**Card server for a magician's table: product brief**

**Who and why**
- Mentalists want a table that presents a spectator's chosen card without anyone touching the deck.
- The product is a mechanism hidden under a table top. It holds a full deck, finds the card called by a radio remote and raises it through the table.
- We expect to make 5 a year.

**What it must do**
- Hold 52 poker cards, 63.5 x 88.9 x 0.3 mm and 1.8 g each. Any card can be called, in any order.
- Raise the card at least 70 mm and hold it with its top edge level within 2 degrees.
- Take the card back into its own place, or let the performer take it away and return it by hand.
- From rest, have any card fully up within 3.5 s of the call.
- In a jam while lifting, push on the card with no more than 2 N.
- A broken sensor wire must not lead to a torn card.

**Where it fits**
- Room inside the table: 255 mm wide, 300 mm deep and 155 mm high with all cards down, apart from the supply lead.
- The table top has one slit for the card, cut to suit the mechanism.
- The table's floor has four holes for M4 screws from below, on 185 x 170 mm. The screws may enter 5 mm.
- Mass with deck: 3 kg at most, as the table is carried.

**Power and radio**
- 12 V from an outside pack, 12 W.
- 433 MHz remote, working from 10 m.

**Use**
- Indoors, dry, on stage.

**Maker**
- A small instrument and props workshop with machine tools, sheet metal work, printers and electronics benches. Outside firms offer cutting, casting, moulding, gears, finishing and circuit boards.

# The design

**What the table leaves us**

The card is 88.9 mm high and must rise 70 mm in a space 155 mm high. A straight pusher under the deck needs its own stroke below the card: 88.9 + 70 = 159 mm, before any base plate. So the lifter has to come in from the side. I choose a rise of 80 mm.

The loads are tiny, as a card weighs 0.018 N. Position is the hard part: the lifter must meet one card and miss its neighbours.

**One slit, so the deck travels**

Either the lifter travels under a fixed deck, or the deck travels over a fixed lifter. A travelling lifter raises each card at a different place, which needs an opening as long as the deck. With one slit, the deck must move.

The cards stand at 1.8 mm pitch. The neighbours of a called card are then 2 x 1.8 - 0.3 = 3.3 mm apart, and a lifter 1.5 mm thick has 0.9 mm on each side. The magazine is built from four equal grooved walls of 26 slots. The seam between front and rear walls makes one gap of 8 mm, so the working travel is 98 mm.

**Getting under a card from the side**

A flexible strip on a drum would fit the height, but it can buckle when pushed. I use rigid sickle-shaped blades on an axle to the right of the magazine, 80 mm above the base plate. Each sickle is an arc about the axle, so it follows its own track under the magazine's right ledge. That ledge needs a 6 mm chamfer. Its square corner would lie 72.7 mm from the axle, and the inner blade's arc begins at 70.3 mm.

When up, the card has only 8 mm left in its grooves and would tip off a single nose. So there are two blades, with noses at radii of 71.2 and 111.4 mm, one on each side of the card's middle. They lie in one plane, with 1.5 mm between their arcs. The outer blade dips into a trench in the base and stays 2.5 mm above the table's floor.

The noses must rise together. The inner blade turns 69.8 degrees and the outer one 42.9. One motor shaft drives both at 40 mm centres: 25 teeth on a 75-tooth sector, and 17 on an 83-tooth sector, all module 0.8.

The blades are 304 stainless sheet, laser-cut and tumbled so that no edge marks a card. An acetal guide with a 1.8 mm slot steadies both just before they pass under the deck.

**How hard the lift may push**

The motor gives 0.1 N m at 0.6 A. Set to 0.2 A it gives 0.033 N m, or 0.1 N m at the inner blade. Over the shortest lever of 58 mm, less the counterweight's share, that is about 1.6 N at stall. I allow 1 N for moving a card, or 0.06 N m.

Each sector runs on two flanged ball bearings, and a light spring takes the play out of all four. A 24 g brass weight on the inner blade pulls toward the parked position, with 24 g x 29 mm = 7 N mm there. It also meets a pillar about 1 degree past each end of travel.

**Carrying the deck on one rail**

A second rail on the right would cross the blades' path, so a single MGN9 rail on the left carries the magazine on two blocks 40 mm apart. The lead screw lies 48.5 mm from the rail. At 40 N peak thrust it loads each block sideways with 40 x 48.5 / 40 = 49 N, which is little for this size.

The screw is Tr8 x 4 on a NEMA 14 stepper. One step is 0.02 mm and one slot is 90 steps. At 50 mm/s the motor still gives about 0.05 N m. That is 79 N at the nut without losses, and about 25 N at an efficiency near one third. Accelerating 0.8 kg to 50 mm/s in 0.1 s takes 0.4 N, and the rest covers friction. The nut floats 0.6 mm sideways on the magazine's back plate, so screw and rail do not fight. Rubber pads stop the magazine 0.75 mm past the end slots.

**Knowing that the blades are out of the way**

The index drive could tear a card that is still up. A slotted optical switch therefore sees light through a peephole in the outer blade only when both noses are below the cards. The controller may index only while that switch is lit, so a broken lead stops the deck. A second switch proves "up", and two more mark the ends of the index travel. Both motors and all sensors sit on the chassis, so no cable moves.

**Making five a year**

No mould or die pays at this volume. Most plates are laser-cut 6061 and angles are sawn 6063. A steel base would weigh three times as much as the aluminium one, which is about half a kilogram.

The comb walls are milled, and their 0.6 mm grooves are cut with a slitting saw, which asks for straight, open grooves. Pinions are brass and sectors 7075, all hobbed. Axle and pillars are turned from 303 stainless.

Motors, rail, bearings, sensors, aerial and fasteners are bought. Four circuit boards stand on one tray: power, controller and two drivers.

**Putting it together and getting back in**

- The base takes its table nuts, bulkhead, rail, carriage, three of the four sensors and the guide.
- The lift drive is built on its motor plate and lowered in as a unit.
- The magazine is laid against the carriage's lip and bolted from the left.
- The rear plate with the index motor comes from behind, and its screw is wound through the nut.
- The front bar follows, then the tray slides in from the right.

For service, the plugs are pulled and three screws release the tray with all four boards. The table nuts are as high as the feet, so the table's screws pull on hard seats and do not bend the base.

**Check against the brief**

- 52 cards, any order: met, 52 slots.
- Rise of 70 mm: met, 80 mm.
- Top edge level within 2 degrees: met by geometry. The noses stay level within 0.7 mm over about 40 mm, or 1 degree.
- Return to its place: to be tested. The card sinks by its own weight. For return by hand, the grooves have lead-ins 1.5 mm wide.
- 3.5 s: 98 / 50 + 69.8 / 110 = 2.6 s plus ramps; to be tested.
- 2 N in a jam: 1.6 N at a standing stall, but only with the driver set to 0.2 A. The momentum of blades and rotor at 110 degrees/s comes on top and must be worked out; if the sum passes 2 N, the lift must run slower.
- Broken sensor wire: the circuit allows it, but the firmware is still to be written and tested.
- Room of 255 x 300 x 155 mm: met, about 230 x 272 x 138 mm with the wiring loops.
- Table screws: met, four M4 nuts on 185 x 170 mm, with 2 + 4 = 6 mm of depth for the 5 mm entry.
- 3 kg: the first estimate is 2.3 kg, and adding up the pieces gives nearer 2.65 kg with the deck. Met on either figure, to be weighed.
- 12 V, 12 W: about 0.8 A for the motors and 0.14 A for the electronics make 11.3 W; to be measured.
- 10 m radio range: to be tested. The aerial lies close to the metal front bar, which may cost range. If it does, longer clips must hold it farther forward.
- Indoors, dry, on stage: nothing needs a seal in a dry room. The motors' noise is to be judged in the table.

Three weak spots stay open:

- No sensor sees the card itself. If a card hangs in the slit after the blades have parked, the deck can move and tear it. A sensor at the slit must be added; it isn't in the model yet.
- A card bowed more than 0.9 - 0.15 = 0.75 mm where a blade passes can miss its blade or touch a neighbour's, and should be changed. The buyer must tell us how flat the decks stay.
- A raised card can lean almost 3 degrees forward or back, as it has 0.3 mm of play over about 6 mm of groove. The table's slit has to steady it, and its width is still to be worked out.

design.py (build123d, millimetres) builds the pieces and their assembly, and ends with product, the parts list, where each made piece names the folder of its shop programs. Its other words: bodies: what moves as one, the first standing still; joins: how the copies of a body hold; joints: a tree, each at 0 in the pose drawn; after: joints that move first; couples: gears, screws, belts and cables; followers: pushed along until they touch; cables: drawn only; order: each copy with the way it comes from, and how far; show: about six seconds of the product at work; comes_out: pulls right out; prop: only held or worked on; in_place: wound, tied or threaded where it sits; yearly: how many are made in a year; spec: the ratings, loads, sizes and flows of such a product; drives: what moves each axis; tools: tool points with their payload; unit: two parts of one bought reducer or screw; tolerances: datums, sizes and fits that matter, by piece. Part 1 of 3:

FILE: design.py
"""Card server for a magician's table: a slotted magazine travels over two sickle blades that raise the called card."""
import math

from build123d import *


# ---------------------------------------------------------------- threads
PITCH = {2: 0.4, 2.5: 0.45, 3: 0.5, 4: 0.7}
TAP_DRILL = {2: 1.6, 2.5: 2.05, 3: 2.5, 4: 3.3}
CLEARANCE = {2: 2.4, 2.5: 2.9, 3: 3.4, 4: 4.5}
SINK = {3: 6.8, 4: 9.1}  # countersinks for ISO 10642
COUNTERBORE_D = 6  # for ISO 4762 M3
RUN_OUT = 3  # pitches of drilled hole under a blind thread

# ---------------------------------------------------------------- chassis
FOOT_H, FOOT_INSET = 2, 14
BASE_W, BASE_T = 228, 4
BASE_D = 239
DECK_Z = FOOT_H + BASE_T
TABLE_HOLES = [(x, y) for x in (36, 221) for y in (25, 195)]  # M4 on 185 x 170; the table's screws may enter 5 deep
CLINCH_D, CLINCH_SHANK_D, CLINCH_SHANK_L = 7.9, 5.4, 0.9  # self-clinching nuts under the base, as high as the feet, are its hard seats on the table
BASE_WINDOW_X, BASE_WINDOW_Y, WINDOW_R = (123, 214), (22, 97), 5  # under the board tray
ANGLE_T = 2
BAR_L, BAR_FOOT, BAR_H = 155, 15, 25
BAR_SCREWS = [(BAR_L / 2 + dx, 4) for dx in (-62, 0, 62)]
BAR_FACE_Y = BAR_FOOT - ANGLE_T
PATCH_W, PATCH_H, PATCH_T, PATCH_SPAN, PATCH_Z = 20, 13, 2, 11, 22.5
GUARD_X, GUARD_Y, GUARD_FOOT, GUARD_H = 13.5, 47, 12, 20
GUARD_L = 184
GUARD_SCREWS = [(GUARD_X - 7.5, GUARD_Y + s) for s in (5, GUARD_L - 5)]
BRACKET_LEG, BRACKET_L, BRACKET_FOOT_HOLE = 15, 16, 9
BRACKET_T, BRACKET_UP_HOLE = 3, 11.5
AERIAL_D, AERIAL_X, AERIAL_L, AERIAL_Z = 6, 3, 184, 12.5
CLIP_X, CLIP_W, CLIP_WALL, CLIP_RISE = (5, 131.5), 6, 1, 7
AERIAL_Y = BAR_FACE_Y - CLIP_WALL - AERIAL_D / 2

# ---------------------------------------------------------------- magazine
CARD_W, CARD_H, CARD_T, CARD_R = 63.5, 88.9, 0.3, 3  # poker size
MAG_X, MAG_W, FLOOR_Z = 63, 81, 49
END_T = 2
WALL_T, WALL_H = 10.5, 88
SLOTS, SLOT_PITCH, SLOT_W, SLOT_DEPTH, SLOT_MARGIN = 26, 1.8, 0.6, 2.5, 4  # a wall half's grooves
MOUTH_W, MOUTH_ANGLE = 1.5, 30  # lead-in of each groove
WALL_L = (SLOTS - 1) * SLOT_PITCH + 2 * SLOT_MARGIN
MAG_D = 2 * (WALL_L + END_T)
WALL_IN = MAG_W / 2 - WALL_T
WALL_SCREW_X, WALL_SCREW_Z, WALL_THREAD = 37, (4, 43, 82), 7
LEDGE_W, LEDGE_H, LEDGE_CHAMFER = 12, 10, 6
LEDGE_IN = MAG_W / 2 - LEDGE_W
LEDGE_SCREW_X, LOW_ROW_Z, LEDGE_THREAD = (31.5, 37), -4, 7
LEDGE_BOLT_SPAN, LEDGE_BOLT_Z, LEDGE_BOLT_THREAD = 12, -5, 6  # from the side, through the carriage's lip
DOWEL_D, DOWEL_L, DOWEL_UP, SHORT_DOWEL_L = 3, 10, 4, 6  # ISO 2338
DOWEL_DRILL, DOWEL_PRESS_D, DOWEL_SLIP_D = 2.8, 2.98, 3.03
FLAG_T, FLAG_SCREW_X, FLAG_LIP_X, FLAG_REACH = 2, (-13.5, 7), (-39, 17), 5
FLAG_LEG_X, FLAG_TOP, FLAG_RELIEF = (-20, 14), -0.5, 0.5
TONGUE_W, TONGUE_L = 6, 2  # carries the lip past the home sensor's beam
FLAG_UNDER = -LEDGE_H - 2 * FLAG_T
SLOT_Y = [END_T + half * WALL_L + SLOT_MARGIN + k * SLOT_PITCH for half in (0, 1) for k in range(SLOTS)]  # from the front face
RAISED_SLOT, NEXT_SLOT, RISE = 50, 22, 80  # slots count from 0

# ---------------------------------------------------------------- index axis
RAIL_X, RAIL_Y, RAIL_L = 27, 30, 200
RAIL_W, RAIL_H, RAIL_PITCH, RAIL_SEAT = 9, 6.5, 20, 3  # MGN9
RAIL_HOLES = [RAIL_Y + RAIL_PITCH * (k + 0.5) for k in range(10)]
RAIL_SCREWS = [(RAIL_X, RAIL_HOLES[k]) for k in (0, 1, 3, 5, 7, 9)]
RAIL_PINS, RAIL_PIN_UP = [(RAIL_X + (RAIL_W + DOWEL_D) / 2, RAIL_HOLES[k]) for k in (2, 9)], 1.5  # the rail is pushed against them
BLOCK_W, BLOCK_L, BLOCK_TOP, BLOCK_LIFT, BLOCK_HOLES = 20, 28.9, 10, 2, (15, 10)  # MGN9C
BLOCK_SPAN, CARRIAGE_AT = 40, 69  # the carriage's middle lies so far behind the magazine's face
CARRIAGE_W, CARRIAGE_L, CARRIAGE_T, SHOULDER = 21, 68, 5.5, 2  # a shoulder under it lies against the blocks' reference sides
CARRIAGE_H = FLOOR_Z - LEDGE_H - DECK_Z - BLOCK_TOP
CARRIAGE_HOLES = [(i * BLOCK_HOLES[0] / 2, b * BLOCK_SPAN / 2 + j * BLOCK_HOLES[1] / 2) for b in (-1, 1) for i in (-1, 1) for j in (-1, 1)]
LIP_U, LIP_T, LIP_H, WEB_U, NOTCH_W = MAG_X - MAG_W / 2 - RAIL_X, 3, 9, 2, 8  # the left ledge lies on the web and against the lip
LEDGE_BOLTS = [s * LEDGE_BOLT_SPAN / 2 for s in (-1, 1)]
DOWEL_X = MAG_X - RAIL_X
SCREW_X, SCREW_Z, SCREW_D, SCREW_LEAD = 75.5, 19.5, 8, 4  # Tr8 x 4, drawn without its thread
JOURNAL_D, JOURNAL_Y, JOURNAL_L = 4, 17.5, 7
NUT_FLANGE_D, NUT_FLATS, NUT_FLANGE_T, NUT_SPAN = 22, 10.5, 3.5, 16  # T8 flange nut
NUT_HOLES = [(SCREW_X - MAG_X + s * NUT_SPAN / 2, SCREW_Z - FLOOR_Z) for s in (-1, 1)]
TAB_X, TAB_Z, FINGER_W, FINGER_Z, FINGER_GAP, FINGER_L = (55.5, 98), 12, 2, 10, 6, 8.5  # the back plate's tab, which passes beside the left rear bracket
NUT_PIN_D, NUT_PIN_L, NUT_PIN_THREAD, NUT_FLOAT, NUT_SHIM_T = 4, 3, 3.5, 0.6, 0.5  # the nut floats sideways on two shoulder screws
PILLOW_W, PILLOW_T, PILLOW_Y, PILLOW_R, PILLOW_SPAN, PILLOW_THREAD = 18, 8, 15.5, 7, 11, 7
B684_D, B684_W, SEAT_GRIP = 9, 4, 0.014  # 684 bearing; bearing seats are so much under size
PILLOW_BORE, PILLOW_BORE_DEPTH, PILLOW_LIP_D = B684_D - SEAT_GRIP, 4.5, 7.6
PILLOW_SCREWS = [(SCREW_X + s * PILLOW_SPAN / 2, PILLOW_Y + PILLOW_T / 2) for s in (-1, 1)]
NEMA14_W, NEMA14_L, NEMA14_SPAN, NEMA14_PILOT = 35.2, 28, 26, 22  # NEMA 14
NEMA14_HOLES = [(i * NEMA14_SPAN / 2, j * NEMA14_SPAN / 2) for i in (-1, 1) for j in (-1, 1)]
REAR_X, REAR_TOP, REAR_T = (10, 147), 105, 3
REAR_BRACKET_X = (46.5, 135)
CLAMP_X, CLAMP_Z, CLAMP_SPAN = 116, 99, 35
CLAMP_L, CLAMP_H, CLAMP_T, CLAMP_GAP, CLAMP_GAP_X = 44, 9, 5, 1.1, (0, 14)  # the gap squeezes the ribbon by an eighth
OVERTRAVEL, BUFFER_GAP, BUFFER_H, STOP_X = 0.5, 0.25, 3, 55  # past the end slots, then to the buffers; the front buffer's bracket
FRONT_BUFFER, REAR_BUFFER = (58, 16), (MAG_X, 50)  # x and z

# ---------------------------------------------------------------- bulkhead and motor plate, sized from the bulkhead's large hole
BULK_X, BULK_Z, BULK_HOLE_D = 112, 94, 6
BULK_Y, BULK_T, BULK_LEFT, BULK_RIGHT, BULK_TOP = 104, 8, -4, 105, 31
BULK_BACK_Y = BULK_Y + BULK_T
BULK_BOTTOM = DECK_Z - BULK_Z
BULK_SCREW_U, BULK_THREAD = (1.5, 50.5, 100), 9
POCKET_U, POCKET_V, POCKET_DEPTH, POCKET_R = (7, 97), (-70, 21), 5, 5.5
PILLARS = [(0, 25), (26.5, 25), (0, -25)]
PILLAR_D, PILLAR_L, PILLAR_THREAD, PILLAR_BORE_DEPTH = 6, 33, 7.5, 4
TIE_INSET, TIE_HOLE_D, TOP_TIE_U, SIDE_TIE_V = 4.5, 3.4, (45, 82), 13
TIE_HOLES = [*[(u, BULK_TOP - TIE_INSET) for u in TOP_TIE_U], (BULK_RIGHT - TIE_INSET, SIDE_TIE_V), (52, 24), (75, 24)]
SWITCH_AT, SWITCH_HOLE_D = (89, 15.5), 6.2
SWITCH_RELIEF_D = 14  # room in the pocket for a socket on the switch's nut
PLATE_Y, PLATE_T, ARM_R, EAR_R = BULK_BACK_Y + PILLAR_L, 4, 13, 5
PLATE_ROUNDS = [(27, 4, 25), (0, 24, 5), (0, -25, 5)]

# ---------------------------------------------------------------- lift axis; angles run anticlockwise from +x, seen from the front
# Two blades lie in one plane on one axle. The outer one reaches farther and is geared slower, so their noses rise level, one on each side of the card's middle.
LIFT_X, LIFT_Z, LIFT_TILT = 147, 86, -10  # the motor lies in that direction
MODULE, BACKLASH = 0.8, 0.05
PINION_TEETH, WHEEL_TEETH, OUTER_PINION_TEETH, OUTER_WHEEL_TEETH = 25, 75, 17, 83
CENTRES = MODULE * (PINION_TEETH + WHEEL_TEETH) / 2
MOTOR_D, MOTOR_L, MOTOR_PILOT, MOTOR_EAR_SPAN, MOTOR_EAR_T, MOTOR_SOCKET_ANGLE = 36.5, 20.5, 16, 43.8, 2, 225  # round NEMA 14
SHAFT_D, SHAFT_L, SHAFT_FLAT, SHAFT_FLAT_L = 5, 28, 0.5, 22
PINION_FACE, PINION_HUB_D, PINION_HUB_L, PINION_BORE, SET_SCREW_L = 5.5, 11, 5, 5.02, 3  # a slip fit, with a set screw on the shaft's flat
PINION_L, SET_SCREW_Z = PINION_FACE + PINION_HUB_L, PINION_FACE + PINION_HUB_L / 2
F685_BORE, F685_D, F685_W, F685_FLANGE_D, F685_FLANGE_T, F685_BALL, F685_BALLS_D = 5, 11, 5, 12.5, 1, 1.6, 9.6  # F685ZZ
COLLAR_D, COLLAR_L, SPIGOT_L, SPIGOT_D, AXLE_D = 6.8, 2.5, 3.5, 4.98, 4.98  # the bearings slide on the axle
SPRING_WIRE, SPRING_D, SPRING_COILS, SPRING_L, SPRING_FREE = 0.6, 6.8, 2, 3.5, 5.5  # 5 N through all four bearings
HUB_D, HUB_L, SECTOR_T, SEAT_Z, SEAT_R, SEAT_U, ROOT_R = 16, 9, 5, 9.5, 17.5, 5, 8.5  # a blade's root lies on a seat beside the hub
HUB_BORE = F685_D - SEAT_GRIP
SECTOR_GAPS, OUTER_SECTOR_GAPS = (-1.5, 16.5), (-11.5, 1.5)  # each sector runs between these tooth gaps
SEAT_ANGLE, OUTER_SEAT_ANGLE, SEAT_HOLE_R, SEAT_PIN_ANGLE, SEAT_SCREW_ANGLE, SEAT_THREAD = 148, 332, 13, 45, 15, 6
BLADE_T, NOSE_R, NOSE_GAP = 1.5, 1.5, 1.5  # parked, the noses lie so far under the cards
REACH, SICKLE, HEAD_ANGLES, SPOKE_ANGLES, ROOT_ANGLES, HEEL_ANGLE = 71.2, (70.3, 76), (150, 160), (232, 239), (188, 217), 243
OUTER_REACH, OUTER_SICKLE, OUTER_HEAD_ANGLES, OUTER_SPOKE_ANGLES, OUTER_ROOT_ANGLES = 111.4, (77.5, 83.5), (174, 180), (274, 280), (264, 293)
WEIGHT_D, WEIGHT_L, WEIGHT_R, WEIGHT_ANGLE, WEIGHT_THREAD, TAIL_R = 16, 14, 30.2, 124, 6, 5  # keeps the blades parked, and meets a pillar just past each end
NOSE_V, PARKED_V = FLOOR_Z + RISE - NOSE_R - LIFT_Z, FLOOR_Z - NOSE_GAP - NOSE_R - LIFT_Z
LIFT_SWING = round(math.degrees(math.asin(NOSE_V / REACH) - math.asin(PARKED_V / REACH)), 1)
OUTER_SWING = LIFT_SWING * WHEEL_TEETH / PINION_TEETH * OUTER_PINION_TEETH / OUTER_WHEEL_TEETH
LIFT_Y = PLATE_Y - COLLAR_L - F685_FLANGE_T - SEAT_Z - BLADE_T / 2
SECTOR_OFFSET = SEAT_Z + BLADE_T / 2  # from the blades' plane to either sector's outer face
SHIM_T = 2 * (SECTOR_OFFSET - HUB_L - F685_FLANGE_T)
JOURNAL_LIFT = 2 * (SECTOR_OFFSET + F685_FLANGE_T) + SPRING_L
GUIDE_X, GUIDE_T, GUIDE_W, GUIDE_H, GUIDE_SLOT, GUIDE_FLOOR, GUIDE_MOUTH = 102, 6, 20, 31, 1.8, 6, 5  # both blades run in its slot, under the right ledge
GUIDE_SPAN, GUIDE_THREAD = 11, 7
GUIDE_SCREWS = [(GUIDE_X, LIFT_Y + s * GUIDE_SPAN / 2) for s in (-1, 1)]
MAG_Y = LIFT_Y - SLOT_Y[RAISED_SLOT]
MAG_BACK_Y = MAG_Y + MAG_D
INDEX_RANGE = (SLOT_Y[RAISED_SLOT] - SLOT_Y[-1] - OVERTRAVEL, SLOT_Y[RAISED_SLOT] - SLOT_Y[0] + OVERTRAVEL)
STOP_Y = MAG_BACK_Y - END_T + INDEX_RANGE[0] - BUFFER_GAP - BUFFER_H

# ---------------------------------------------------------------- sensors
FORK_L, FORK_W, FORK_H, FORK_GAP, FORK_BEAM = 11.9, 6.3, 10.8, 3.1, 8.2  # Vishay TCST2103
FORK_EAR_L, FORK_EAR_T, FORK_SPAN, FORK_HOLE_D, FORK_PINS, FORK_PIN_L = 24.5, 3.1, 19, 3.3, (7.6, 2.54), 3  # on M2.5 screws it can be set 0.4 each way
FORK_LEADS = {"anode": (-1, 1), "cathode": (-1, -1), "collector": (1, -1), "emitter": (1, 1)}  # the lamp's pins at one end, the receiver's at the other
HOME_X, HOME_Z = 56.5, FLOOR_Z + FLAG_UNDER + FLAG_T / 2
CRADLE_W, CRADLE_H, CRADLE_T, CRADLE_GAP, CRADLE_FLOOR, CRADLE_Z = 17, 33, 3, 6.6, 16, 6.5  # its prongs keep the home sensor upright
CRADLE_HOLES = [(0, 4), (0, 11)]
FAR_X, FAR_Y = TAB_X[1] - FINGER_W / 2, MAG_BACK_Y - END_T / 2 + INDEX_RANGE[1] + BUFFER_GAP  # dark from just past the first slot until the rear buffer is squeezed
# Light passes a peephole in the outer blade only when it is parked, and passes its heel only when it is up.
PEEP_R, PEEP_D, PEEP_V = 81, 2, DECK_Z + FORK_BEAM - LIFT_Z
PEEP_LAG = 0.6  # parked, the peephole is so many degrees short of the beam, which stays dark until both noses are under the cards
PEEP_SPREAD = math.degrees(math.acos(-PEEP_V / PEEP_R))
PEEP_ANGLE, OUTER_HEEL_ANGLE = 270 - PEEP_SPREAD - OUTER_SWING - PEEP_LAG, 270 + PEEP_SPREAD - 0.5
DOWN_X, UP_X = (LIFT_X + s * math.sqrt(PEEP_R ** 2 - PEEP_V ** 2) for s in (-1, 1))
SENSOR_SCREWS = [p for s in (-1, 1) for p in ((FAR_X + s * FORK_SPAN / 2, FAR_Y), (UP_X, LIFT_Y + s * FORK_SPAN / 2), (DOWN_X, LIFT_Y + s * FORK_SPAN / 2))]
TRENCH_W, TRENCH_L, FAR_TRENCH_L = 11, 81, 19  # openings in the base for the outer blade and the sensors' leads

# ---------------------------------------------------------------- boards
TRAY_X, TRAY_Y, TRAY_T = (113, 225), (16, 103), 4
TRAY_TOP = DECK_Z + TRAY_T
BOARD_L, BOARD_H, BOARD_T, BOARD_Y, BOARD_Z, BOARD_HOLE_D = 78, 72, 2, 20, 10.5, 3.2
POWER_X, BOARD_GAPS = 126, (30, 22, 18)
BOARD_X = [POWER_X + sum(BOARD_GAPS[:k]) + k * BOARD_T for k in range(4)]
BRACKET_Y, TIE_ROD_Y, TIE_ROD_Z = (31, 89), 88, 77
BOARD_HOLES = [*[(y - BOARD_Y, TRAY_TOP + BRACKET_UP_HOLE - BOARD_Z) for y in BRACKET_Y], (TIE_ROD_Y - BOARD_Y, TIE_ROD_Z - BOARD_Z)]
BRACKET_SCREWS = [(x + BOARD_T + BRACKET_FOOT_HOLE, y) for x in BOARD_X for y in BRACKET_Y]
TRAY_SCREWS = [(118, 45), (118, 75), (219, 60)]  # beside the boards, so that the tray comes out with all four
TRAY_THREADS, TRAY_HOLES = ([(x - TRAY_X[0], y - TRAY_Y[0]) for x, y in screws] for screws in (BRACKET_SCREWS, TRAY_SCREWS))
BASE_BRACKETS = [*[(x, BASE_D) for x in REAR_BRACKET_X], (STOP_X, STOP_Y)]
BASE_M3 = [*BAR_SCREWS, *GUARD_SCREWS, *RAIL_SCREWS, *TRAY_SCREWS, *[(x, y - BRACKET_FOOT_HOLE) for x, y in BASE_BRACKETS]]
BULK_SCREWS = [(BULK_X + u, BULK_Y + BULK_T / 2) for u in BULK_SCREW_U]
# sockets, by the board's own x (rearward) and y (up): first pin, and turn (the mouth faces -90 front, 90 rear, 180 up)
SOCKETS = {"supply": ((50, 62), 180), "home": ((10, 55), -90), "ribbon": ((10, 44), -90), "link out": ((36, 62), 180),  # the ribbon's plug goes in over the front bar
           "link in": ((42, 62), 180), "switch": ((55, 62), 180), "to index": ((10, 63.5), -90), "to lift": ((10, 45), -90),
           "aerial": ((6, 22), 180), "control": ((59, 62), 180), "motor": ((10, 47), -90)}
SOCKET_PITCH, SOCKET_MOUTH = 2.5, 8.5  # JST XH, keyed; the aerial's is U.FL
STANDOFF_AF, STANDOFF_STUD, STANDOFF_THREAD = 5.5, 6, 8  # M3 hexagon spacer

# ---------------------------------------------------------------- wiring
WIRE_D, SUPPLY_D, COAX_D, LANE = 1.25, 1.5, 1.8, 1.35
TIE_W, TIE_T, TIE_HEAD, TIE_LOOP_R = 2.5, 0.8, 4, 3.6
TERMINAL_AT, TERMINAL_L, TERMINAL_PITCH, TERMINAL_Z = (-59, 292), 20, 10, 4.5

# where a piece's z points
UP, DOWN, FRONT, BACK, RIGHT, LEFT = Rot(0, 0, 0), Rot(180, 0, 0), Rot(90, 0, 0), Rot(-90, 0, 0), Rot(0, 90, 0), Rot(0, -90, 0)
HALF_TURN = Rot(0, 0, 180)
ON_FLOOR = (Align.CENTER, Align.CENTER, Align.MIN)
HANGING = (Align.CENTER, Align.CENTER, Align.MAX)


# ---------------------------------------------------------------- features that many pieces share
def polar(radius, degrees):
    return radius * math.cos(math.radians(degrees)), radius * math.sin(math.radians(degrees))


def turned(profile):
    """A solid of revolution about z through (radius, z) points."""
    with BuildPart(mode=Mode.PRIVATE) as part:
        with BuildSketch(Plane.XZ):
            Polygon(*profile, align=None)
        revolve(axis=Axis.Z)
    return part.part


def drill_point(d):
    return d / 2 / math.tan(math.radians(59))


def cut_hole(d, depth):
    """A plain hole down from each current location."""
    Cylinder(d / 2, depth, align=HANGING, mode=Mode.SUBTRACT)


def blind_hole(d, depth, pilot, pilot_depth):
    """A tapped or reamed hole with its drilled run-out and point."""
    return turned([(0, 0), (d / 2, 0), (d / 2, -depth), (pilot / 2, -depth), (pilot / 2, -pilot_depth), (0, -pilot_depth - drill_point(pilot))])


def blind_thread(m, depth):
    return blind_hole(m, depth, TAP_DRILL[m], depth + RUN_OUT * PITCH[m])


def countersunk(m, depth):
    r, top = CLEARANCE[m] / 2, SINK[m] / 2
    return turned([(0, 0), (top, 0), (r, r - top), (r, -depth), (0, -depth)])


def cut(tool, places):
    with Locations(*places):
        add(tool, mode=Mode.SUBTRACT)


def angle_section(foot, height, wall=ANGLE_T):
    """Stock angle, its heel at the origin, seen along x."""
    with BuildSketch(Plane.YZ, mode=Mode.PRIVATE) as section:
        Polygon((0, 0), (foot, 0), (foot, wall), (wall, wall), (wall, height), (0, height), align=None)
    return section.sketch


def round_holes(points, d):
    with Locations(*points):
        Circle(d / 2, mode=Mode.SUBTRACT)


def tangent(a, b):
    """Where the outer tangent leaves circle a and meets circle b, going anticlockwise; each is (x, y, radius)."""
    way = math.degrees(math.atan2(b[1] - a[1], b[0] - a[0]) - math.acos((a[2] - b[2]) / math.dist(a[:2], b[:2])))
    return [(c[0] + polar(c[2], way)[0], c[1] + polar(c[2], way)[1]) for c in (a, b)]


def belt(rounds):
    """What a belt round the circles (x, y, radius), taken anticlockwise, encloses."""
    with BuildSketch(mode=Mode.PRIVATE) as inside:
        Polygon(*[p for a, b in zip(rounds, rounds[1:] + rounds[:1]) for p in tangent(a, b)], align=None)
        for x, y, r in set(rounds):
            with Locations((x, y)):
                Circle(r)
    return inside.sketch


def round_corners(sketch, corners, radius):
    fillet([sketch.vertices().sort_by_distance((*c, 0))[0] for c in corners], radius)


def tooth_gap(teeth):
    """The gap between two involute teeth of 20 degrees, centred on +x."""
    pitch_r = MODULE * teeth / 2
    base_r, root_r, past_r = pitch_r * math.cos(math.radians(20)), pitch_r - 1.25 * MODULE, pitch_r + 1.2 * MODULE
    involute = lambda r: math.tan(math.acos(base_r / r)) - math.acos(base_r / r)
    half = lambda r: math.degrees((math.pi * MODULE / 2 + BACKLASH) / 2 / pitch_r - involute(pitch_r) + involute(max(r, base_r)))
    start = max(base_r, root_r)
    radii = [start + (past_r - start) * k / 5 for k in range(6)]
    with BuildSketch(mode=Mode.PRIVATE) as gap:
        with BuildLine():
            for side in (-1, 1):
                Spline(*[polar(r, side * half(r)) for r in radii])
                if start > root_r:
                    Line(polar(root_r, side * half(start)), polar(start, side * half(start)))
            Line(polar(root_r, -half(start)), polar(root_r, half(start)))
            Line(polar(past_r, -half(past_r)), polar(past_r, half(past_r)))
        make_face()
    return gap.sketch


# ---------------------------------------------------------------- chassis
def make_base_plate():
    with BuildPart() as part:
        with BuildSketch():
            with Locations((BASE_W / 2, BASE_D / 2)):
                RectangleRounded(BASE_W, BASE_D, 1)
            with Locations((BASE_WINDOW_X[0], BASE_WINDOW_Y[0])):
                RectangleRounded(BASE_WINDOW_X[1] - BASE_WINDOW_X[0], BASE_WINDOW_Y[1] - BASE_WINDOW_Y[0], WINDOW_R, align=(Align.MIN, Align.MIN), mode=Mode.SUBTRACT)
            with Locations((LIFT_X, LIFT_Y)):
                RectangleRounded(TRENCH_L, TRENCH_W, 2, mode=Mode.SUBTRACT)
            with Locations((FAR_X, BASE_D)):
                RectangleRounded(TRENCH_W, 2 * FAR_TRENCH_L, 2, mode=Mode.SUBTRACT)
            round_holes(BASE_M3, 3)
            round_holes(SENSOR_SCREWS, 2.5)
            round_holes(GUIDE_SCREWS, CLEARANCE[3])
            round_holes(RAIL_PINS, DOWEL_PRESS_D)
            round_holes(TABLE_HOLES, CLINCH_SHANK_D)
        extrude(amount=BASE_T)
        cut(countersunk(4, BASE_T), [Pos(*p) * DOWN for p in BULK_SCREWS])
        cut(countersunk(3, BASE_T), [Pos(*p) * DOWN for p in PILLOW_SCREWS])
    return part.part


PATCH_SCREWS = [(RAIL_X + s * PATCH_SPAN / 2, PATCH_Z) for s in (-1, 1)]
CRADLE_SCREWS = [(HOME_X + u, CRADLE_Z + v) for u, v in CRADLE_HOLES]
HOME_SCREW = (HOME_X, HOME_Z - FORK_SPAN / 2)
BAR_THREADS = [*CRADLE_SCREWS, *[(x, AERIAL_Z + CLIP_RISE) for x in CLIP_X]]


def make_front_bar():
    with BuildPart() as part:
        extrude(angle_section(BAR_FOOT, BAR_H), amount=BAR_L, dir=(1, 0, 0))
        with Locations(*[(BAR_L - x, BAR_FOOT - y, ANGLE_T) for x, y in BAR_SCREWS]):
            cut_hole(CLEARANCE[3], ANGLE_T)
        for d, holes in ((CLEARANCE[2], PATCH_SCREWS), (2, BAR_THREADS), (2.5, [HOME_SCREW])):
            with Locations(*[Pos(BAR_L - x, 0, z - DECK_Z) * FRONT for x, z in holes]):
                cut_hole(d, ANGLE_T)
    return part.part


def make_bar_plate():
    with BuildPart() as part:
        with BuildSketch():
            RectangleRounded(PATCH_W, PATCH_H, 0.5)
            with GridLocations(PATCH_SPAN, 0, 2, 1):
                Circle(1, mode=Mode.SUBTRACT)
        extrude(amount=PATCH_T)
    return part.part


def make_sensor_guard():
    with BuildPart() as part:
        with BuildSketch() as outline:
            Rectangle(CRADLE_W, CRADLE_H, align=(Align.CENTER, Align.MIN))
            with Locations((0, CRADLE_FLOOR)):
                Rectangle(CRADLE_GAP, CRADLE_H, align=(Align.CENTER, Align.MIN), mode=Mode.SUBTRACT)
            fillet(outline.vertices().group_by(Axis.Y)[-1], 1.5)
            fillet(outline.vertices().group_by(Axis.Y)[1], 0.5)
            round_holes(CRADLE_HOLES, CLEARANCE[2])
        extrude(amount=CRADLE_T)
    return part.part


def make_side_guard():
    with BuildPart() as part:
        extrude(angle_section(GUARD_FOOT, GUARD_H), amount=GUARD_L, dir=(1, 0, 0))
        with Locations(*[(y - GUARD_Y, GUARD_X - x, ANGLE_T) for x, y in GUARD_SCREWS]):
            cut_hole(CLEARANCE[3], ANGLE_T)
    return part.part


def make_bracket():
    with BuildPart() as part:
        extrude(angle_section(BRACKET_LEG, BRACKET_LEG, BRACKET_T), amount=BRACKET_L / 2, both=True)
        with Locations((0, BRACKET_FOOT_HOLE, BRACKET_T)):
            cut_hole(CLEARANCE[3], BRACKET_T)
        with Locations(Pos(0, 0, BRACKET_UP_HOLE) * FRONT):
            cut_hole(3, BRACKET_T)
    return part.part


def make_board_tray():
    with BuildPart() as part:
        with BuildSketch():
            RectangleRounded(TRAY_X[1] - TRAY_X[0], TRAY_Y[1] - TRAY_Y[0], 1.5, align=(Align.MIN, Align.MIN))
            round_holes(TRAY_HOLES, CLEARANCE[3])
            round_holes(TRAY_THREADS, 3)
        extrude(amount=TRAY_T)
    return part.part


REAR_HOLES = [*[(x - SCREW_X, DECK_Z + BRACKET_UP_HOLE - SCREW_Z) for x in REAR_BRACKET_X],
              *[(CLAMP_X + s * CLAMP_SPAN / 2 - SCREW_X, CLAMP_Z - SCREW_Z) for s in (-1, 1)]]
REAR_PILOT_D = NEMA14_PILOT + 0.2


def make_rear_plate():
    """Its origin is on the lead screw's axis."""
    with BuildPart() as part:
        with BuildSketch():
            with Locations((REAR_X[0] - SCREW_X, FOOT_H - SCREW_Z)):
                RectangleRounded(REAR_X[1] - REAR_X[0], REAR_TOP - FOOT_H, 1, align=(Align.MIN, Align.MIN))
            Circle(REAR_PILOT_D / 2, mode=Mode.SUBTRACT)
            round_holes(REAR_HOLES, CLEARANCE[3])
        extrude(amount=REAR_T)
        cut(countersunk(3, REAR_T), [Pos(*p, REAR_T) for p in NEMA14_HOLES])
    return part.part


def make_ribbon_clamp():
    with BuildPart() as part:
        with BuildSketch():
            RectangleRounded(CLAMP_L, CLAMP_H, 2)
            with GridLocations(CLAMP_SPAN, 0, 2, 1):
                Circle(1.5, mode=Mode.SUBTRACT)
        extrude(amount=CLAMP_T)
        with Locations((sum(CLAMP_GAP_X) / 2, 0, CLAMP_T)):
            Box(CLAMP_GAP_X[1] - CLAMP_GAP_X[0], CLAMP_H, CLAMP_GAP, align=HANGING, mode=Mode.SUBTRACT)
    return part.part


def make_bearing_block():
    """Its origin is on the bearing's axis, in the front face; the foot lies toward +y."""
    foot = SCREW_Z - DECK_Z
    with BuildPart() as part:
        with BuildSketch() as outline:
            with Locations((0, -PILLOW_R)):
                Rectangle(PILLOW_W, foot + PILLOW_R, align=(Align.CENTER, Align.MIN))
            fillet(outline.vertices().group_by(Axis.Y)[0], PILLOW_R)
            Circle(PILLOW_LIP_D / 2, mode=Mode.SUBTRACT)
        extrude(amount=PILLOW_T)
        with Locations((0, 0, PILLOW_T)):
            cut_hole(PILLOW_BORE, PILLOW_BORE_DEPTH)
        chamfer(part.faces().sort_by(Axis.Z)[-1].inner_wires()[0].edges(), 0.3)
        cut(blind_thread(3, PILLOW_THREAD), [Pos(s * PILLOW_SPAN / 2, foot, PILLOW_T / 2) * BACK for s in (-1, 1)])
    return part.part


def bulkhead_pocket():
    with BuildSketch(mode=Mode.PRIVATE) as pocket:
        with Locations((POCKET_U[0], POCKET_V[0])):
            RectangleRounded(POCKET_U[1] - POCKET_U[0], POCKET_V[1] - POCKET_V[0], POCKET_R, align=(Align.MIN, Align.MIN))
    return pocket.sketch


def make_bulkhead():
    """Its origin is on the large hole, in the back face."""
    pocket = bulkhead_pocket()
    with BuildPart() as part:
        with BuildSketch():
            with Locations((BULK_LEFT, BULK_BOTTOM)):
                Rectangle(BULK_RIGHT - BULK_LEFT, BULK_TOP - BULK_BOTTOM, align=(Align.MIN, Align.MIN))
            round_holes(PILLARS, CLEARANCE[3])
            round_holes([(0, 0)], BULK_HOLE_D)
            round_holes(TIE_HOLES, TIE_HOLE_D)
            round_holes([SWITCH_AT], SWITCH_HOLE_D)
        extrude(amount=BULK_T)
        with BuildSketch():
            add(pocket)
            with Locations(SWITCH_AT):
                Circle(SWITCH_RELIEF_D / 2)
        extrude(amount=POCKET_DEPTH, mode=Mode.SUBTRACT)
        with Locations(*[(*p, BULK_T) for p in PILLARS]):
            cut_hole(COUNTERBORE_D, PILLAR_BORE_DEPTH)
        cut(blind_thread(4, BULK_THREAD), [Pos(u, BULK_BOTTOM, BULK_T / 2) * FRONT for u in BULK_SCREW_U])
    return part.part


# ---------------------------------------------------------------- magazine
MOUTH_DEPTH = MOUTH_W / 2 / math.tan(math.radians(MOUTH_ANGLE))
DOWEL_DEPTH = DOWEL_L - DOWEL_UP
LEDGE_BOLT_Y = [MAG_D / 2 - CARRIAGE_AT - v for v in LEDGE_BOLTS]


def make_comb_wall():
    """One of four alike. The grooved face lies at x = 0."""
    with BuildPart(mode=Mode.PRIVATE) as groove:
        Box(SLOT_DEPTH, SLOT_W, WALL_H, align=(Align.MIN, Align.CENTER, Align.MIN))
        with BuildSketch(Plane.YZ):
            Polygon((-MOUTH_W / 2, WALL_H), (0, WALL_H - MOUTH_DEPTH), (MOUTH_W / 2, WALL_H), align=None)
        extrude(amount=SLOT_DEPTH)
        with Locations((SLOT_DEPTH, 0, WALL_H)):
            Cone(0, MOUTH_W / 2, MOUTH_DEPTH, align=HANGING)
    with BuildPart() as part:
        Box(WALL_T, WALL_L, WALL_H, align=(Align.MIN, Align.CENTER, Align.MIN))
        with GridLocations(0, SLOT_PITCH, 1, SLOTS):
            add(groove.part, mode=Mode.SUBTRACT)
        cut(blind_thread(3, WALL_THREAD), [Pos(WALL_SCREW_X - WALL_IN, s * WALL_L / 2, z) * way for s, way in ((-1, FRONT), (1, BACK)) for z in WALL_SCREW_Z])
        cut(blind_hole(DOWEL_SLIP_D, DOWEL_UP + 1, DOWEL_DRILL, DOWEL_UP + 2), [Pos(DOWEL_X - WALL_IN, 0, 0) * DOWN])
    return part.part


def make_ledge():
    """The cards stand on its top, z = 0; the chamfer clears the blades."""
    with BuildPart() as part:
        with BuildSketch(Plane.XZ):
            Polygon((0, 0), (0, LEDGE_CHAMFER - LEDGE_H), (LEDGE_CHAMFER, -LEDGE_H), (LEDGE_W, -LEDGE_H), (LEDGE_W, 0), align=None)
        extrude(amount=WALL_L, both=True)
        cut(blind_thread(3, LEDGE_BOLT_THREAD), [Pos(LEDGE_W, y, LEDGE_BOLT_Z) * RIGHT for y in LEDGE_BOLT_Y])
        cut(blind_hole(DOWEL_PRESS_D, DOWEL_DEPTH, DOWEL_DRILL, DOWEL_DEPTH + 1), [Pos(DOWEL_X - LEDGE_IN, s * WALL_L / 2) for s in (-1, 1)])
        cut(blind_thread(2.5, LEDGE_THREAD), [Pos(x - LEDGE_IN, s * WALL_L, LOW_ROW_Z) * way for s, way in ((-1, FRONT), (1, BACK)) for x in LEDGE_SCREW_X])
    return part.part


WALL_SCREWS = [(s * WALL_SCREW_X, z) for s in (-1, 1) for z in WALL_SCREW_Z]
FRONT_LEDGE_SCREWS = [(x, LOW_ROW_Z) for x in (-LEDGE_SCREW_X[0], *LEDGE_SCREW_X)]
BACK_LEDGE_SCREWS = [(s * x, LOW_ROW_Z) for s in (-1, 1) for x in LEDGE_SCREW_X]
FLAG_SCREWS = [(x, LOW_ROW_Z) for x in FLAG_SCREW_X]


def make_magazine_front():
    """Its origin is midway between the walls, level with the ledges."""
    with BuildPart() as part:
        with BuildSketch():
            with Locations((0, -LEDGE_H)):
                RectangleRounded(MAG_W, WALL_H + LEDGE_H, 0.5, align=(Align.CENTER, Align.MIN))
            round_holes(WALL_SCREWS, CLEARANCE[3])
            round_holes(FRONT_LEDGE_SCREWS, CLEARANCE[2.5])
            round_holes(FLAG_SCREWS, CLEARANCE[2])
        extrude(amount=END_T)
    return part.part


def make_magazine_back():
    """Its tab carries the lead nut, meets the front buffer, and has a finger for the far sensor."""
    left, right, low, tip = TAB_X[0] - MAG_X, TAB_X[1] - MAG_X, TAB_Z - FLOOR_Z, FINGER_Z - FLOOR_Z
    finger, bay = right - FINGER_W, right - FINGER_W - FINGER_GAP
    with BuildPart() as part:
        with BuildSketch() as outline:
            Polygon((-MAG_W / 2, WALL_H), (-MAG_W / 2, -LEDGE_H), (left, -LEDGE_H), (left, low), (bay, low), (bay, tip + FINGER_L), (finger, tip + FINGER_L),
                    (finger, tip), (right, tip), (right, -LEDGE_H), (MAG_W / 2, -LEDGE_H), (MAG_W / 2, WALL_H), align=None)
            fillet(outline.vertices(), 0.5)
            with Locations((SCREW_X - MAG_X, SCREW_Z - FLOOR_Z)):
                Circle(SCREW_D / 2 + NUT_FLOAT, mode=Mode.SUBTRACT)
                SlotCenterToCenter(NUT_SPAN, NUT_PIN_D + 2 * NUT_FLOAT, mode=Mode.SUBTRACT)
            round_holes(WALL_SCREWS, CLEARANCE[3])
            round_holes(BACK_LEDGE_SCREWS, CLEARANCE[2.5])
        extrude(amount=END_T)
    return part.part


def flag_outline(end):
    """The lip seen from above, with the leg's root running back to y = end."""
    tip, back = -END_T - FLAG_REACH, -FLAG_T - FLAG_RELIEF
    (left, right), (near, far) = FLAG_LIP_X, FLAG_LEG_X
    tongue = [(HOME_X - MAG_X + s * TONGUE_W / 2, tip - out) for s, out in ((-1, 0), (-1, TONGUE_L), (1, TONGUE_L), (1, 0))]
    return [(left, tip), *tongue, (right, tip), (right, back), (far, back), (far, end), (near, end), (near, back), (left, back)]


def make_home_flag():
    """Its leg lies behind the front plate, at y = 0; its lip runs forward under the plate into the home sensor."""
    bend = FLAG_T  # inside radius
    with BuildPart() as part:
        with BuildSketch(Plane.YZ.offset(FLAG_LEG_X[0])):
            with BuildLine():
                Polyline((0, FLAG_UNDER + FLAG_T + bend), (0, FLAG_TOP), (FLAG_T, FLAG_TOP), (FLAG_T, FLAG_UNDER + FLAG_T + bend))
                CenterArc((-bend, FLAG_UNDER + FLAG_T + bend), bend + FLAG_T, 0, -90)
                Line((-bend, FLAG_UNDER), (-bend, FLAG_UNDER + FLAG_T))
                CenterArc((-bend, FLAG_UNDER + FLAG_T + bend), bend, 0, -90)
            make_face()
        extrude(amount=FLAG_LEG_X[1] - FLAG_LEG_X[0])
        with BuildSketch(Plane.XY.offset(FLAG_UNDER)):
            Polygon(*flag_outline(-bend), align=None)
        extrude(amount=FLAG_T)
        with Locations(*[Pos(x, 0, z) * FRONT for x, z in FLAG_SCREWS]):
            cut_hole(2, FLAG_T)
    return part.part


def make_carriage():
    """z = 0 lies on the blocks. Two notches in web and lip let a key reach the outer screws."""
    left, right, back, top = -CARRIAGE_W / 2, BLOCK_W / 2 + SHOULDER, LIP_U - LIP_T, CARRIAGE_H + LIP_H
    with BuildPart() as part:
        with BuildSketch(Plane.XZ):
            Polygon((left, 0), (BLOCK_W / 2, 0), (BLOCK_W / 2, -SHOULDER), (right, -SHOULDER), (right, CARRIAGE_T), (WEB_U, CARRIAGE_T), (WEB_U, CARRIAGE_H),
                    (LIP_U, CARRIAGE_H), (LIP_U, top), (back, top), (back, CARRIAGE_T), (left, CARRIAGE_T), align=None)
        extrude(amount=CARRIAGE_L / 2, both=True)
        with BuildSketch(Plane.XY.offset(CARRIAGE_T)):
            with Locations(*[(-BLOCK_HOLES[0] / 2, s * BLOCK_SPAN / 2) for s in (-1, 1)]):
                SlotCenterToCenter(BLOCK_HOLES[1], NOTCH_W, rotation=90)
        extrude(amount=top, mode=Mode.SUBTRACT)
        with Locations(*[(*p, CARRIAGE_T) for p in CARRIAGE_HOLES]):
            cut_hole(CLEARANCE[3], CARRIAGE_T)
        with Locations(*[Pos(back, v, CARRIAGE_H + LEDGE_H + LEDGE_BOLT_Z) * LEFT for v in LEDGE_BOLTS]):
            cut_hole(CLEARANCE[3], LIP_T)
    return part.part


# ---------------------------------------------------------------- lift
def make_pillar():
    with BuildPart() as part:
        Cylinder(PILLAR_D / 2, PILLAR_L, align=ON_FLOOR)
        chamfer(part.edges().filter_by(GeomType.CIRCLE), 0.3)
        cut(blind_thread(3, PILLAR_THREAD), [Pos(0, 0, PILLAR_L), DOWN])
    return part.part


def along_arm(distance):
    """A point of the motor plate, so far from the lift axis toward the motor."""
    u, v = polar(distance, LIFT_TILT)
    return LIFT_X - BULK_X + u, LIFT_Z - BULK_Z + v


PLATE_PILOT_D, PLATE_AXLE_D = MOTOR_PILOT + 0.03, 5
AXLE_AT, MOTOR_AT, MOTOR_EARS = along_arm(0), along_arm(CENTRES), [along_arm(CENTRES + s * MOTOR_EAR_SPAN / 2) for s in (-1, 1)]


def make_motor_plate():
    """Its origin is in line with the bulkhead's, in the back face; the bulkhead hides its arm."""
    with BuildPart() as part:
        with BuildSketch() as outline:
            add(belt(PLATE_ROUNDS))
            add(belt([PLATE_ROUNDS[2], (*MOTOR_AT, ARM_R), (*MOTOR_EARS[1], EAR_R), (*MOTOR_AT, ARM_R), (*AXLE_AT, ARM_R)]))
            round_corners(outline, [(PLATE_ROUNDS[0][0] + PLATE_ROUNDS[0][2], PLATE_ROUNDS[0][1])], 6)
            round_holes(PILLARS, CLEARANCE[3])
            round_holes(MOTOR_EARS, 3)
            round_holes([AXLE_AT], PLATE_AXLE_D)
            round_holes([MOTOR_AT], PLATE_PILOT_D)
        extrude(amount=PLATE_T)
        top = part.faces().sort_by(Axis.Z)[-1]
        chamfer(top.edges().filter_by(GeomType.CIRCLE).filter_by(lambda e: e.is_closed and e.radius > 2), 0.3)
    return part.part


def make_lift_axle():
    """Spigot, collar and journal; z = 0 is the face that seats on the motor plate."""
    end = COLLAR_L + JOURNAL_LIFT
    with BuildPart() as part:
        with BuildSketch(Plane.XZ):
            Polygon((0, -SPIGOT_L), (SPIGOT_D / 2, -SPIGOT_L), (SPIGOT_D / 2, 0), (COLLAR_D / 2, 0), (COLLAR_D / 2, COLLAR_L), (AXLE_D / 2, COLLAR_L), (AXLE_D / 2, end), (0, end), align=None)
        revolve(axis=Axis.Z)
        rings = part.edges().filter_by(GeomType.CIRCLE).sort_by(Axis.Z)
        chamfer([rings[0], rings[-1]], 0.3)
        cut(blind_thread(3, PILLAR_THREAD), [Pos(0, 0, end), Pos(0, 0, -SPIGOT_L) * DOWN])
    return part.part


def make_bearing_spring():
    return ring(SPRING_D, SPRING_D - 2 * SPRING_WIRE, SPRING_L)


def seat_holes(seat, spread):
    return [polar(SEAT_HOLE_R, seat + s * spread) for s in (-1, 1)]


def seat_shape(seat):
    """The segment of a disc in which a blade and its sector meet."""
    with BuildSketch(mode=Mode.PRIVATE) as segment:
        Circle(SEAT_R)
        with Locations(Rot(0, 0, seat) * Pos(SEAT_U, 0)):
            Rectangle(SEAT_R, 2 * SEAT_R, align=(Align.MIN, Align.CENTER), mode=Mode.INTERSECT)
    return segment.sketch


def sector_boss(seat):
    """The hub with the blade's seat."""
    with BuildSketch(mode=Mode.PRIVATE) as boss:
        add(seat_shape(seat))
        Circle(HUB_D / 2)
        fillet(boss.vertices().filter_by(lambda v: abs(math.hypot(v.X, v.Y) - HUB_D / 2) < 0.01 and v.X * polar(1, seat)[0] + v.Y * polar(1, seat)[1] > SEAT_U - 0.01), 3.5)
    return boss.sketch


def sector_blank(teeth, gaps):
    """A sector's outline before hobbing."""
    tip = MODULE * (teeth + 2) / 2
    first, last = (g * 360 / teeth for g in gaps)
    disc = (0, 0, SEAT_R)
    out, back = tangent(disc, (*polar(tip, first), 0)), tangent((*polar(tip, last), 0), disc)
    with BuildSketch(mode=Mode.PRIVATE) as blank:
        with BuildLine():
            Line(*out)
            CenterArc((0, 0), tip, first, last - first)
            Line(*back)
            ThreePointArc(back[1], polar(SEAT_R, (first + last) / 2 + 180), out[0])
        make_face()
    return blank.sketch


def sector(teeth, gaps, seat):
    """Raised, it turns the tooth on +x to its pinion. Its bore takes a flanged bearing from each end."""
    count = round(gaps[1] - gaps[0]) + 1
    gap, blank, boss = tooth_gap(teeth), sector_blank(teeth, gaps), sector_boss(seat)
    with BuildPart() as part:
        with BuildSketch():
            add(blank)
            with PolarLocations(0, count, gaps[0] * 360 / teeth, count * 360 / teeth):
                add(gap, mode=Mode.SUBTRACT)
        extrude(amount=SECTOR_T)
        extrude(boss, amount=SEAT_Z, dir=(0, 0, 1))
        with Locations((0, 0, SEAT_Z)):
            cut_hole(2 * ROOT_R, SEAT_Z - HUB_L)
            cut_hole(HUB_BORE, SEAT_Z)
        chamfer(part.edges().filter_by(GeomType.CIRCLE).filter_by(lambda e: abs(e.radius - HUB_BORE / 2) < 0.01), 0.3)
        cut(blind_hole(DOWEL_PRESS_D, SHORT_DOWEL_L - BLADE_T, DOWEL_DRILL, SHORT_DOWEL_L), [Pos(*p, SEAT_Z) for p in seat_holes(seat, SEAT_PIN_ANGLE)])
        cut(blind_thread(2.5, SEAT_THREAD), [Pos(*p, SEAT_Z) for p in seat_holes(seat, SEAT_SCREW_ANGLE)])
    return part.part


# The sectors face each other, so the front one sees the angles mirrored.
SECTOR, OUTER_SECTOR = (WHEEL_TEETH, SECTOR_GAPS, LIFT_TILT - SEAT_ANGLE), (OUTER_WHEEL_TEETH, OUTER_SECTOR_GAPS, OUTER_SEAT_ANGLE - LIFT_TILT)


def make_lift_sector():
    return sector(*SECTOR)


def make_outer_sector():
    return sector(*OUTER_SECTOR)


def pinion(teeth, side):
    """A tooth lies on +x and the set screw square to it, so that the shaft's flat times the two blades."""
    gap = tooth_gap(teeth)
    with BuildPart() as part:
        with BuildSketch():
            Circle(MODULE * (teeth + 2) / 2)
            with PolarLocations(0, teeth, 180):
                add(gap, mode=Mode.SUBTRACT)
        extrude(amount=PINION_FACE)
        Cylinder(PINION_HUB_D / 2, PINION_L, align=ON_FLOOR)
        with Locations((0, 0, PINION_L)):
            cut_hole(PINION_BORE, PINION_L)
        chamfer(part.edges().filter_by(GeomType.CIRCLE).filter_by(lambda e: abs(e.radius - PINION_BORE / 2) < 0.01), 0.3)
        with Locations(Rot(0, 0, 90 * side) * Pos(PINION_HUB_D / 2, 0, SET_SCREW_Z) * RIGHT):
            cut_hole(3, PINION_HUB_D / 2)
    return part.part


def make_pinion():
    return pinion(PINION_TEETH, -1)


def make_outer_pinion():
    return pinion(OUTER_PINION_TEETH, 1)


def blade_outline(reach, radii, head, spoke, heel, root, seat):
    """Drawn raised, about the lift axis: root, spoke, sickle, and the taper to the round nose."""
    nose, middle = (-math.sqrt(reach ** 2 - NOSE_V ** 2), NOSE_V, NOSE_R), sum(radii) / 2
    starts, heels = [polar(r, a) for r, a in zip(radii, head)], [polar(r, heel) for r in radii]
    upper, lower = tangent((*starts[0], 0), nose), tangent(nose, (*starts[1], 0))
    with BuildSketch(mode=Mode.PRIVATE) as outline:
        with BuildLine():
            Line(*upper)
            RadiusArc(upper[1], lower[0], -NOSE_R)
            Line(*lower)
            for radius, start in zip(radii, head):
                CenterArc((0, 0), radius, start, heel - start)
            Line(*heels)
        make_face()
        add(seat_shape(seat))
        Polygon(polar(SEAT_R - 1, root[0]), *[polar(middle, a) for a in spoke], polar(SEAT_R - 1, root[1]), align=None)
        round_corners(outline, [*[polar(radii[0], a) for a in spoke], *heels], 1.5)
        Circle(ROOT_R, mode=Mode.SUBTRACT)
        round_holes(seat_holes(seat, SEAT_PIN_ANGLE), DOWEL_SLIP_D)
        round_holes(seat_holes(seat, SEAT_SCREW_ANGLE), CLEARANCE[2.5])
    return outline.sketch


WEIGHT_AT, PEEP_AT = polar(WEIGHT_R, WEIGHT_ANGLE), polar(PEEP_R, PEEP_ANGLE)


def make_lift_blade():
    """It lifts the card's right side; its tail carries the counterweight."""
    outline = blade_outline(REACH, SICKLE, HEAD_ANGLES, SPOKE_ANGLES, HEEL_ANGLE, ROOT_ANGLES, SEAT_ANGLE)
    with BuildPart() as part:
        with BuildSketch():
            add(outline)
            with Locations(Rot(0, 0, WEIGHT_ANGLE) * Pos(SEAT_R - 2, 0)):
                Rectangle(WEIGHT_R - SEAT_R + 2, 2 * TAIL_R, align=(Align.MIN, Align.CENTER))
            with Locations(WEIGHT_AT):
                Circle(TAIL_R)
            round_holes([WEIGHT_AT], CLEARANCE[3])
        extrude(amount=BLADE_T)
    return part.part


def make_outer_blade():
    """It passes under the other blade and lifts the card's left side."""
    outline = blade_outline(OUTER_REACH, OUTER_SICKLE, OUTER_HEAD_ANGLES, OUTER_SPOKE_ANGLES, OUTER_HEEL_ANGLE, OUTER_ROOT_ANGLES, OUTER_SEAT_ANGLE)
    with BuildPart() as part:
        with BuildSketch():
            add(outline)
            round_holes([PEEP_AT], PEEP_D)
        extrude(amount=BLADE_T)
    return part.part

def make_counterweight():
    with BuildPart() as part:
        Cylinder(WEIGHT_D / 2, WEIGHT_L, align=ON_FLOOR)
        chamfer(part.edges().filter_by(GeomType.CIRCLE), 0.3)
        cut(blind_thread(3, WEIGHT_THREAD), [DOWN])
    return part.part


def guide_blank():
    """The guide's outline, with the mouth that leads the blades in."""
    with BuildSketch(mode=Mode.PRIVATE) as blank:
        Polygon((-GUIDE_W / 2, 0), (GUIDE_W / 2, 0), (GUIDE_W / 2, GUIDE_H), (GUIDE_MOUTH / 2, GUIDE_H), (0, GUIDE_H - GUIDE_MOUTH), (-GUIDE_MOUTH / 2, GUIDE_H), (-GUIDE_W / 2, GUIDE_H), align=None)
    return blank.sketch


def make_blade_guide():
    blank = guide_blank()
    with BuildPart() as part:
        with BuildSketch():
            add(blank)
            with Locations((0, GUIDE_FLOOR)):
                Rectangle(GUIDE_SLOT, GUIDE_H, align=(Align.CENTER, Align.MIN), mode=Mode.SUBTRACT)
        extrude(amount=GUIDE_T)
        cut(blind_thread(3, GUIDE_THREAD), [Pos(s * GUIDE_SPAN / 2, 0, GUIDE_T / 2) * FRONT for s in (-1, 1)])
    return part.part


# ---------------------------------------------------------------- boards, bare
def make_board():
    with BuildPart() as part:
        with BuildSketch():
            Rectangle(BOARD_L, BOARD_H, align=(Align.MIN, Align.MIN))
            round_holes(BOARD_HOLES, BOARD_HOLE_D)
        extrude(amount=BOARD_T)
    return part.part


def make_power_board():
    return make_board()


def make_controller_board():
    return make_board()


def make_driver_board():
    return make_board()


# ---------------------------------------------------------------- bought: fasteners
def screw(m, length, head, drive):
    """A shank under a turned head, with a hexagon socket (across flats, depth) or a cross recess (span, depth, width)."""
    tip = 0.7 * PITCH[m]
    with BuildPart() as part:
        with BuildSketch(Plane.XZ):
            with BuildLine():
                Polyline(head[-1], (0, head[-1][1]), (0, -length), (m / 2 - tip, -length), (m / 2, tip - length), *head[:3])
                ThreePointArc(*head[2:]) if len(head) == 5 else Line(*head[2:])
            make_face()
        revolve(axis=Axis.Z)
        with BuildSketch(Plane.XY.offset(head[-1][1])):
            if len(drive) == 2:
                RegularPolygon(drive[0] / 2, 6, major_radius=False)
            else:
                Rectangle(drive[0], drive[2])
                Rectangle(drive[2], drive[0])
        extrude(amount=-drive[1], mode=Mode.SUBTRACT)
    return part.part


def make_cap_screw(m, length):  # ISO 4762
    r, key = {2: (1.9, 1.5), 2.5: (2.25, 2), 3: (2.75, 2.5)}[m]
    return screw(m, length, [(m / 2, 0), (r, 0), (r, 0.9 * m), (r - 0.1 * m, m)], (key, 0.55 * m))


def make_button_screw(m, length):  # ISO 7380
    r, h, key = {2.5: (2.35, 1.4, 1.5), 3: (2.85, 1.65, 2)}[m]
    return screw(m, length, [(m / 2, 0), (r, 0), (r, 0.15 * h), (0.76 * r, 0.68 * h), (0.43 * r, h)], (key, 0.6 * h))


def make_pan_screw(m, length):  # ISO 7045
    r, h = {2: (2, 1.6), 2.5: (2.5, 2.1), 3: (2.8, 2.4)}[m]
    return screw(m, length, [(m / 2, 0), (r, 0), (r, 0.4 * h), (0.85 * r, 0.76 * h), (0.57 * r, h)], (0.95 * m, 0.55 * h, 0.25 * m))


def make_sunk_screw(m, length):  # ISO 10642
    r, key = {3: (3.36, 2), 4: (4.48, 2.5)}[m]
    return screw(m, length, [(m / 2, m / 2 - r), ((m / 2 + r) / 2, (m / 2 - r) / 2), (r, 0), (r / 2, 0)], (key, 0.44 * m))


def ring(outside, bore, height):
    with BuildPart() as part:
        with BuildSketch():
            Circle(outside / 2)
            Circle(bore / 2, mode=Mode.SUBTRACT)
        extrude(amount=height)
    return part.part


def make_washer():  # ISO 7089 M3
    return ring(7, 3.2, 0.5)


def make_nut():  # ISO 4032 M3
    with BuildPart() as part:
        with BuildSketch():
            RegularPolygon(2.75, 6, major_radius=False)
            Circle(1.5, mode=Mode.SUBTRACT)
        extrude(amount=2.4)
    return part.part


def make_set_screw():  # ISO 4026 M3
    with BuildPart() as part:
        Cylinder(1.5, SET_SCREW_L, align=HANGING)
        chamfer(part.edges().sort_by(Axis.Z)[0], 0.35)
        with BuildSketch():
            RegularPolygon(0.75, 6, major_radius=False)
        extrude(amount=-1.2, mode=Mode.SUBTRACT)
    return part.part


def make_shoulder_screw():  # with a low head
    end = NUT_PIN_L + NUT_PIN_THREAD
    with BuildPart() as part:
        with BuildSketch(Plane.XZ):
            Polygon((0, 1.5), (3.3, 1.5), (3.5, 1.3), (3.5, 0), (NUT_PIN_D / 2, 0), (NUT_PIN_D / 2, -NUT_PIN_L), (1.5, -NUT_PIN_L), (1.5, 0.35 - end), (1.15, -end), (0, -end), align=None)
        revolve(axis=Axis.Z)
        with BuildSketch(Plane.XY.offset(1.5)):
            RegularPolygon(1, 6, major_radius=False)
        extrude(amount=-1.5, mode=Mode.SUBTRACT)
    return part.part


def make_nut_shim():
    return ring(7, NUT_PIN_D + 0.1, NUT_SHIM_T)


def make_nut_spring():
    return ring(7, NUT_PIN_D + 0.2, NUT_PIN_L - END_T - NUT_SHIM_T)


def make_bearing_spacer():
    return ring(COLLAR_D, F685_BORE + 0.05, SHIM_T)


def make_clinch_nut():
    with BuildPart() as part:
        Cylinder(CLINCH_D / 2, FOOT_H, align=ON_FLOOR)
        Cylinder(CLINCH_SHANK_D / 2, CLINCH_SHANK_L, align=HANGING)
        with Locations((0, 0, FOOT_H)):
            cut_hole(4, FOOT_H + CLINCH_SHANK_L)
    return part.part


def make_dowel(length):
    with BuildPart() as part:
        Cylinder(DOWEL_D / 2, length, align=ON_FLOOR)
        chamfer(part.edges().filter_by(GeomType.CIRCLE), 0.3)
    return part.part


def make_standoff(length):
    """Its stud points to +z from the shoulder at z = 0."""
    with BuildPart() as part:
        with BuildSketch():
            RegularPolygon(STANDOFF_AF / 2, 6, major_radius=False)
        extrude(amount=-length)
        Cylinder(1.5, STANDOFF_STUD, align=ON_FLOOR)
        with Locations(Pos(0, 0, -length) * DOWN):
            cut_hole(3, STANDOFF_THREAD)
    return part.part


def make_foot(height):
    with BuildPart() as part:
        Cone(4.2, 5, height, align=HANGING)
    return part.part


# ---------------------------------------------------------------- bought: guides, motors and bearings
def make_rail():
    with BuildPart() as part:
        Box(RAIL_W, RAIL_L, RAIL_H, align=(Align.CENTER, Align.MIN, Align.MIN))
        with Locations(*[(s * RAIL_W / 2, RAIL_L / 2, 4.5) for s in (-1, 1)]):
            Box(1.6, RAIL_L, 1.6, mode=Mode.SUBTRACT)
        with Locations(*[(0, y - RAIL_Y, RAIL_H) for y in RAIL_HOLES]):
            cut_hole(3.5, RAIL_H)
            cut_hole(COUNTERBORE_D, RAIL_H - RAIL_SEAT)
    return part.part


BLOCK_THREADS = [(i * BLOCK_HOLES[0] / 2, j * BLOCK_HOLES[1] / 2) for i in (-1, 1) for j in (-1, 1)]


def make_rail_block():
    with BuildPart() as part:
        with Locations((0, 0, BLOCK_LIFT)):
            Box(BLOCK_W, BLOCK_L, BLOCK_TOP - BLOCK_LIFT, align=ON_FLOOR)
        Box(RAIL_W + 0.06, BLOCK_L, RAIL_H + 0.03, align=ON_FLOOR, mode=Mode.SUBTRACT)
        with Locations(*[(s * RAIL_W / 2, 0, 4.5) for s in (-1, 1)]):
            Box(1.5, BLOCK_L, 1.54)
        with Locations(*[(*p, BLOCK_TOP) for p in BLOCK_THREADS]):
            cut_hole(3, 3.2)
    return part.part


def make_index_motor():
    with BuildPart() as part:
        with BuildSketch() as outline:
            Rectangle(NEMA14_W, NEMA14_W)
            chamfer(outline.vertices(), 3)
        extrude(amount=-NEMA14_L)
        Cylinder(NEMA14_PILOT / 2, 2, align=ON_FLOOR)
        with Locations((0, NEMA14_W / 2, 5 - NEMA14_L)):
            Box(12, 5, 7, align=(Align.CENTER, Align.MIN, Align.CENTER))  # keyed socket
        with Locations((0, 0, 2)):
            cut_hole(SCREW_D + 0.06, NEMA14_L - 1)
        with Locations(*NEMA14_HOLES):
            cut_hole(3, 4)
    return part.part
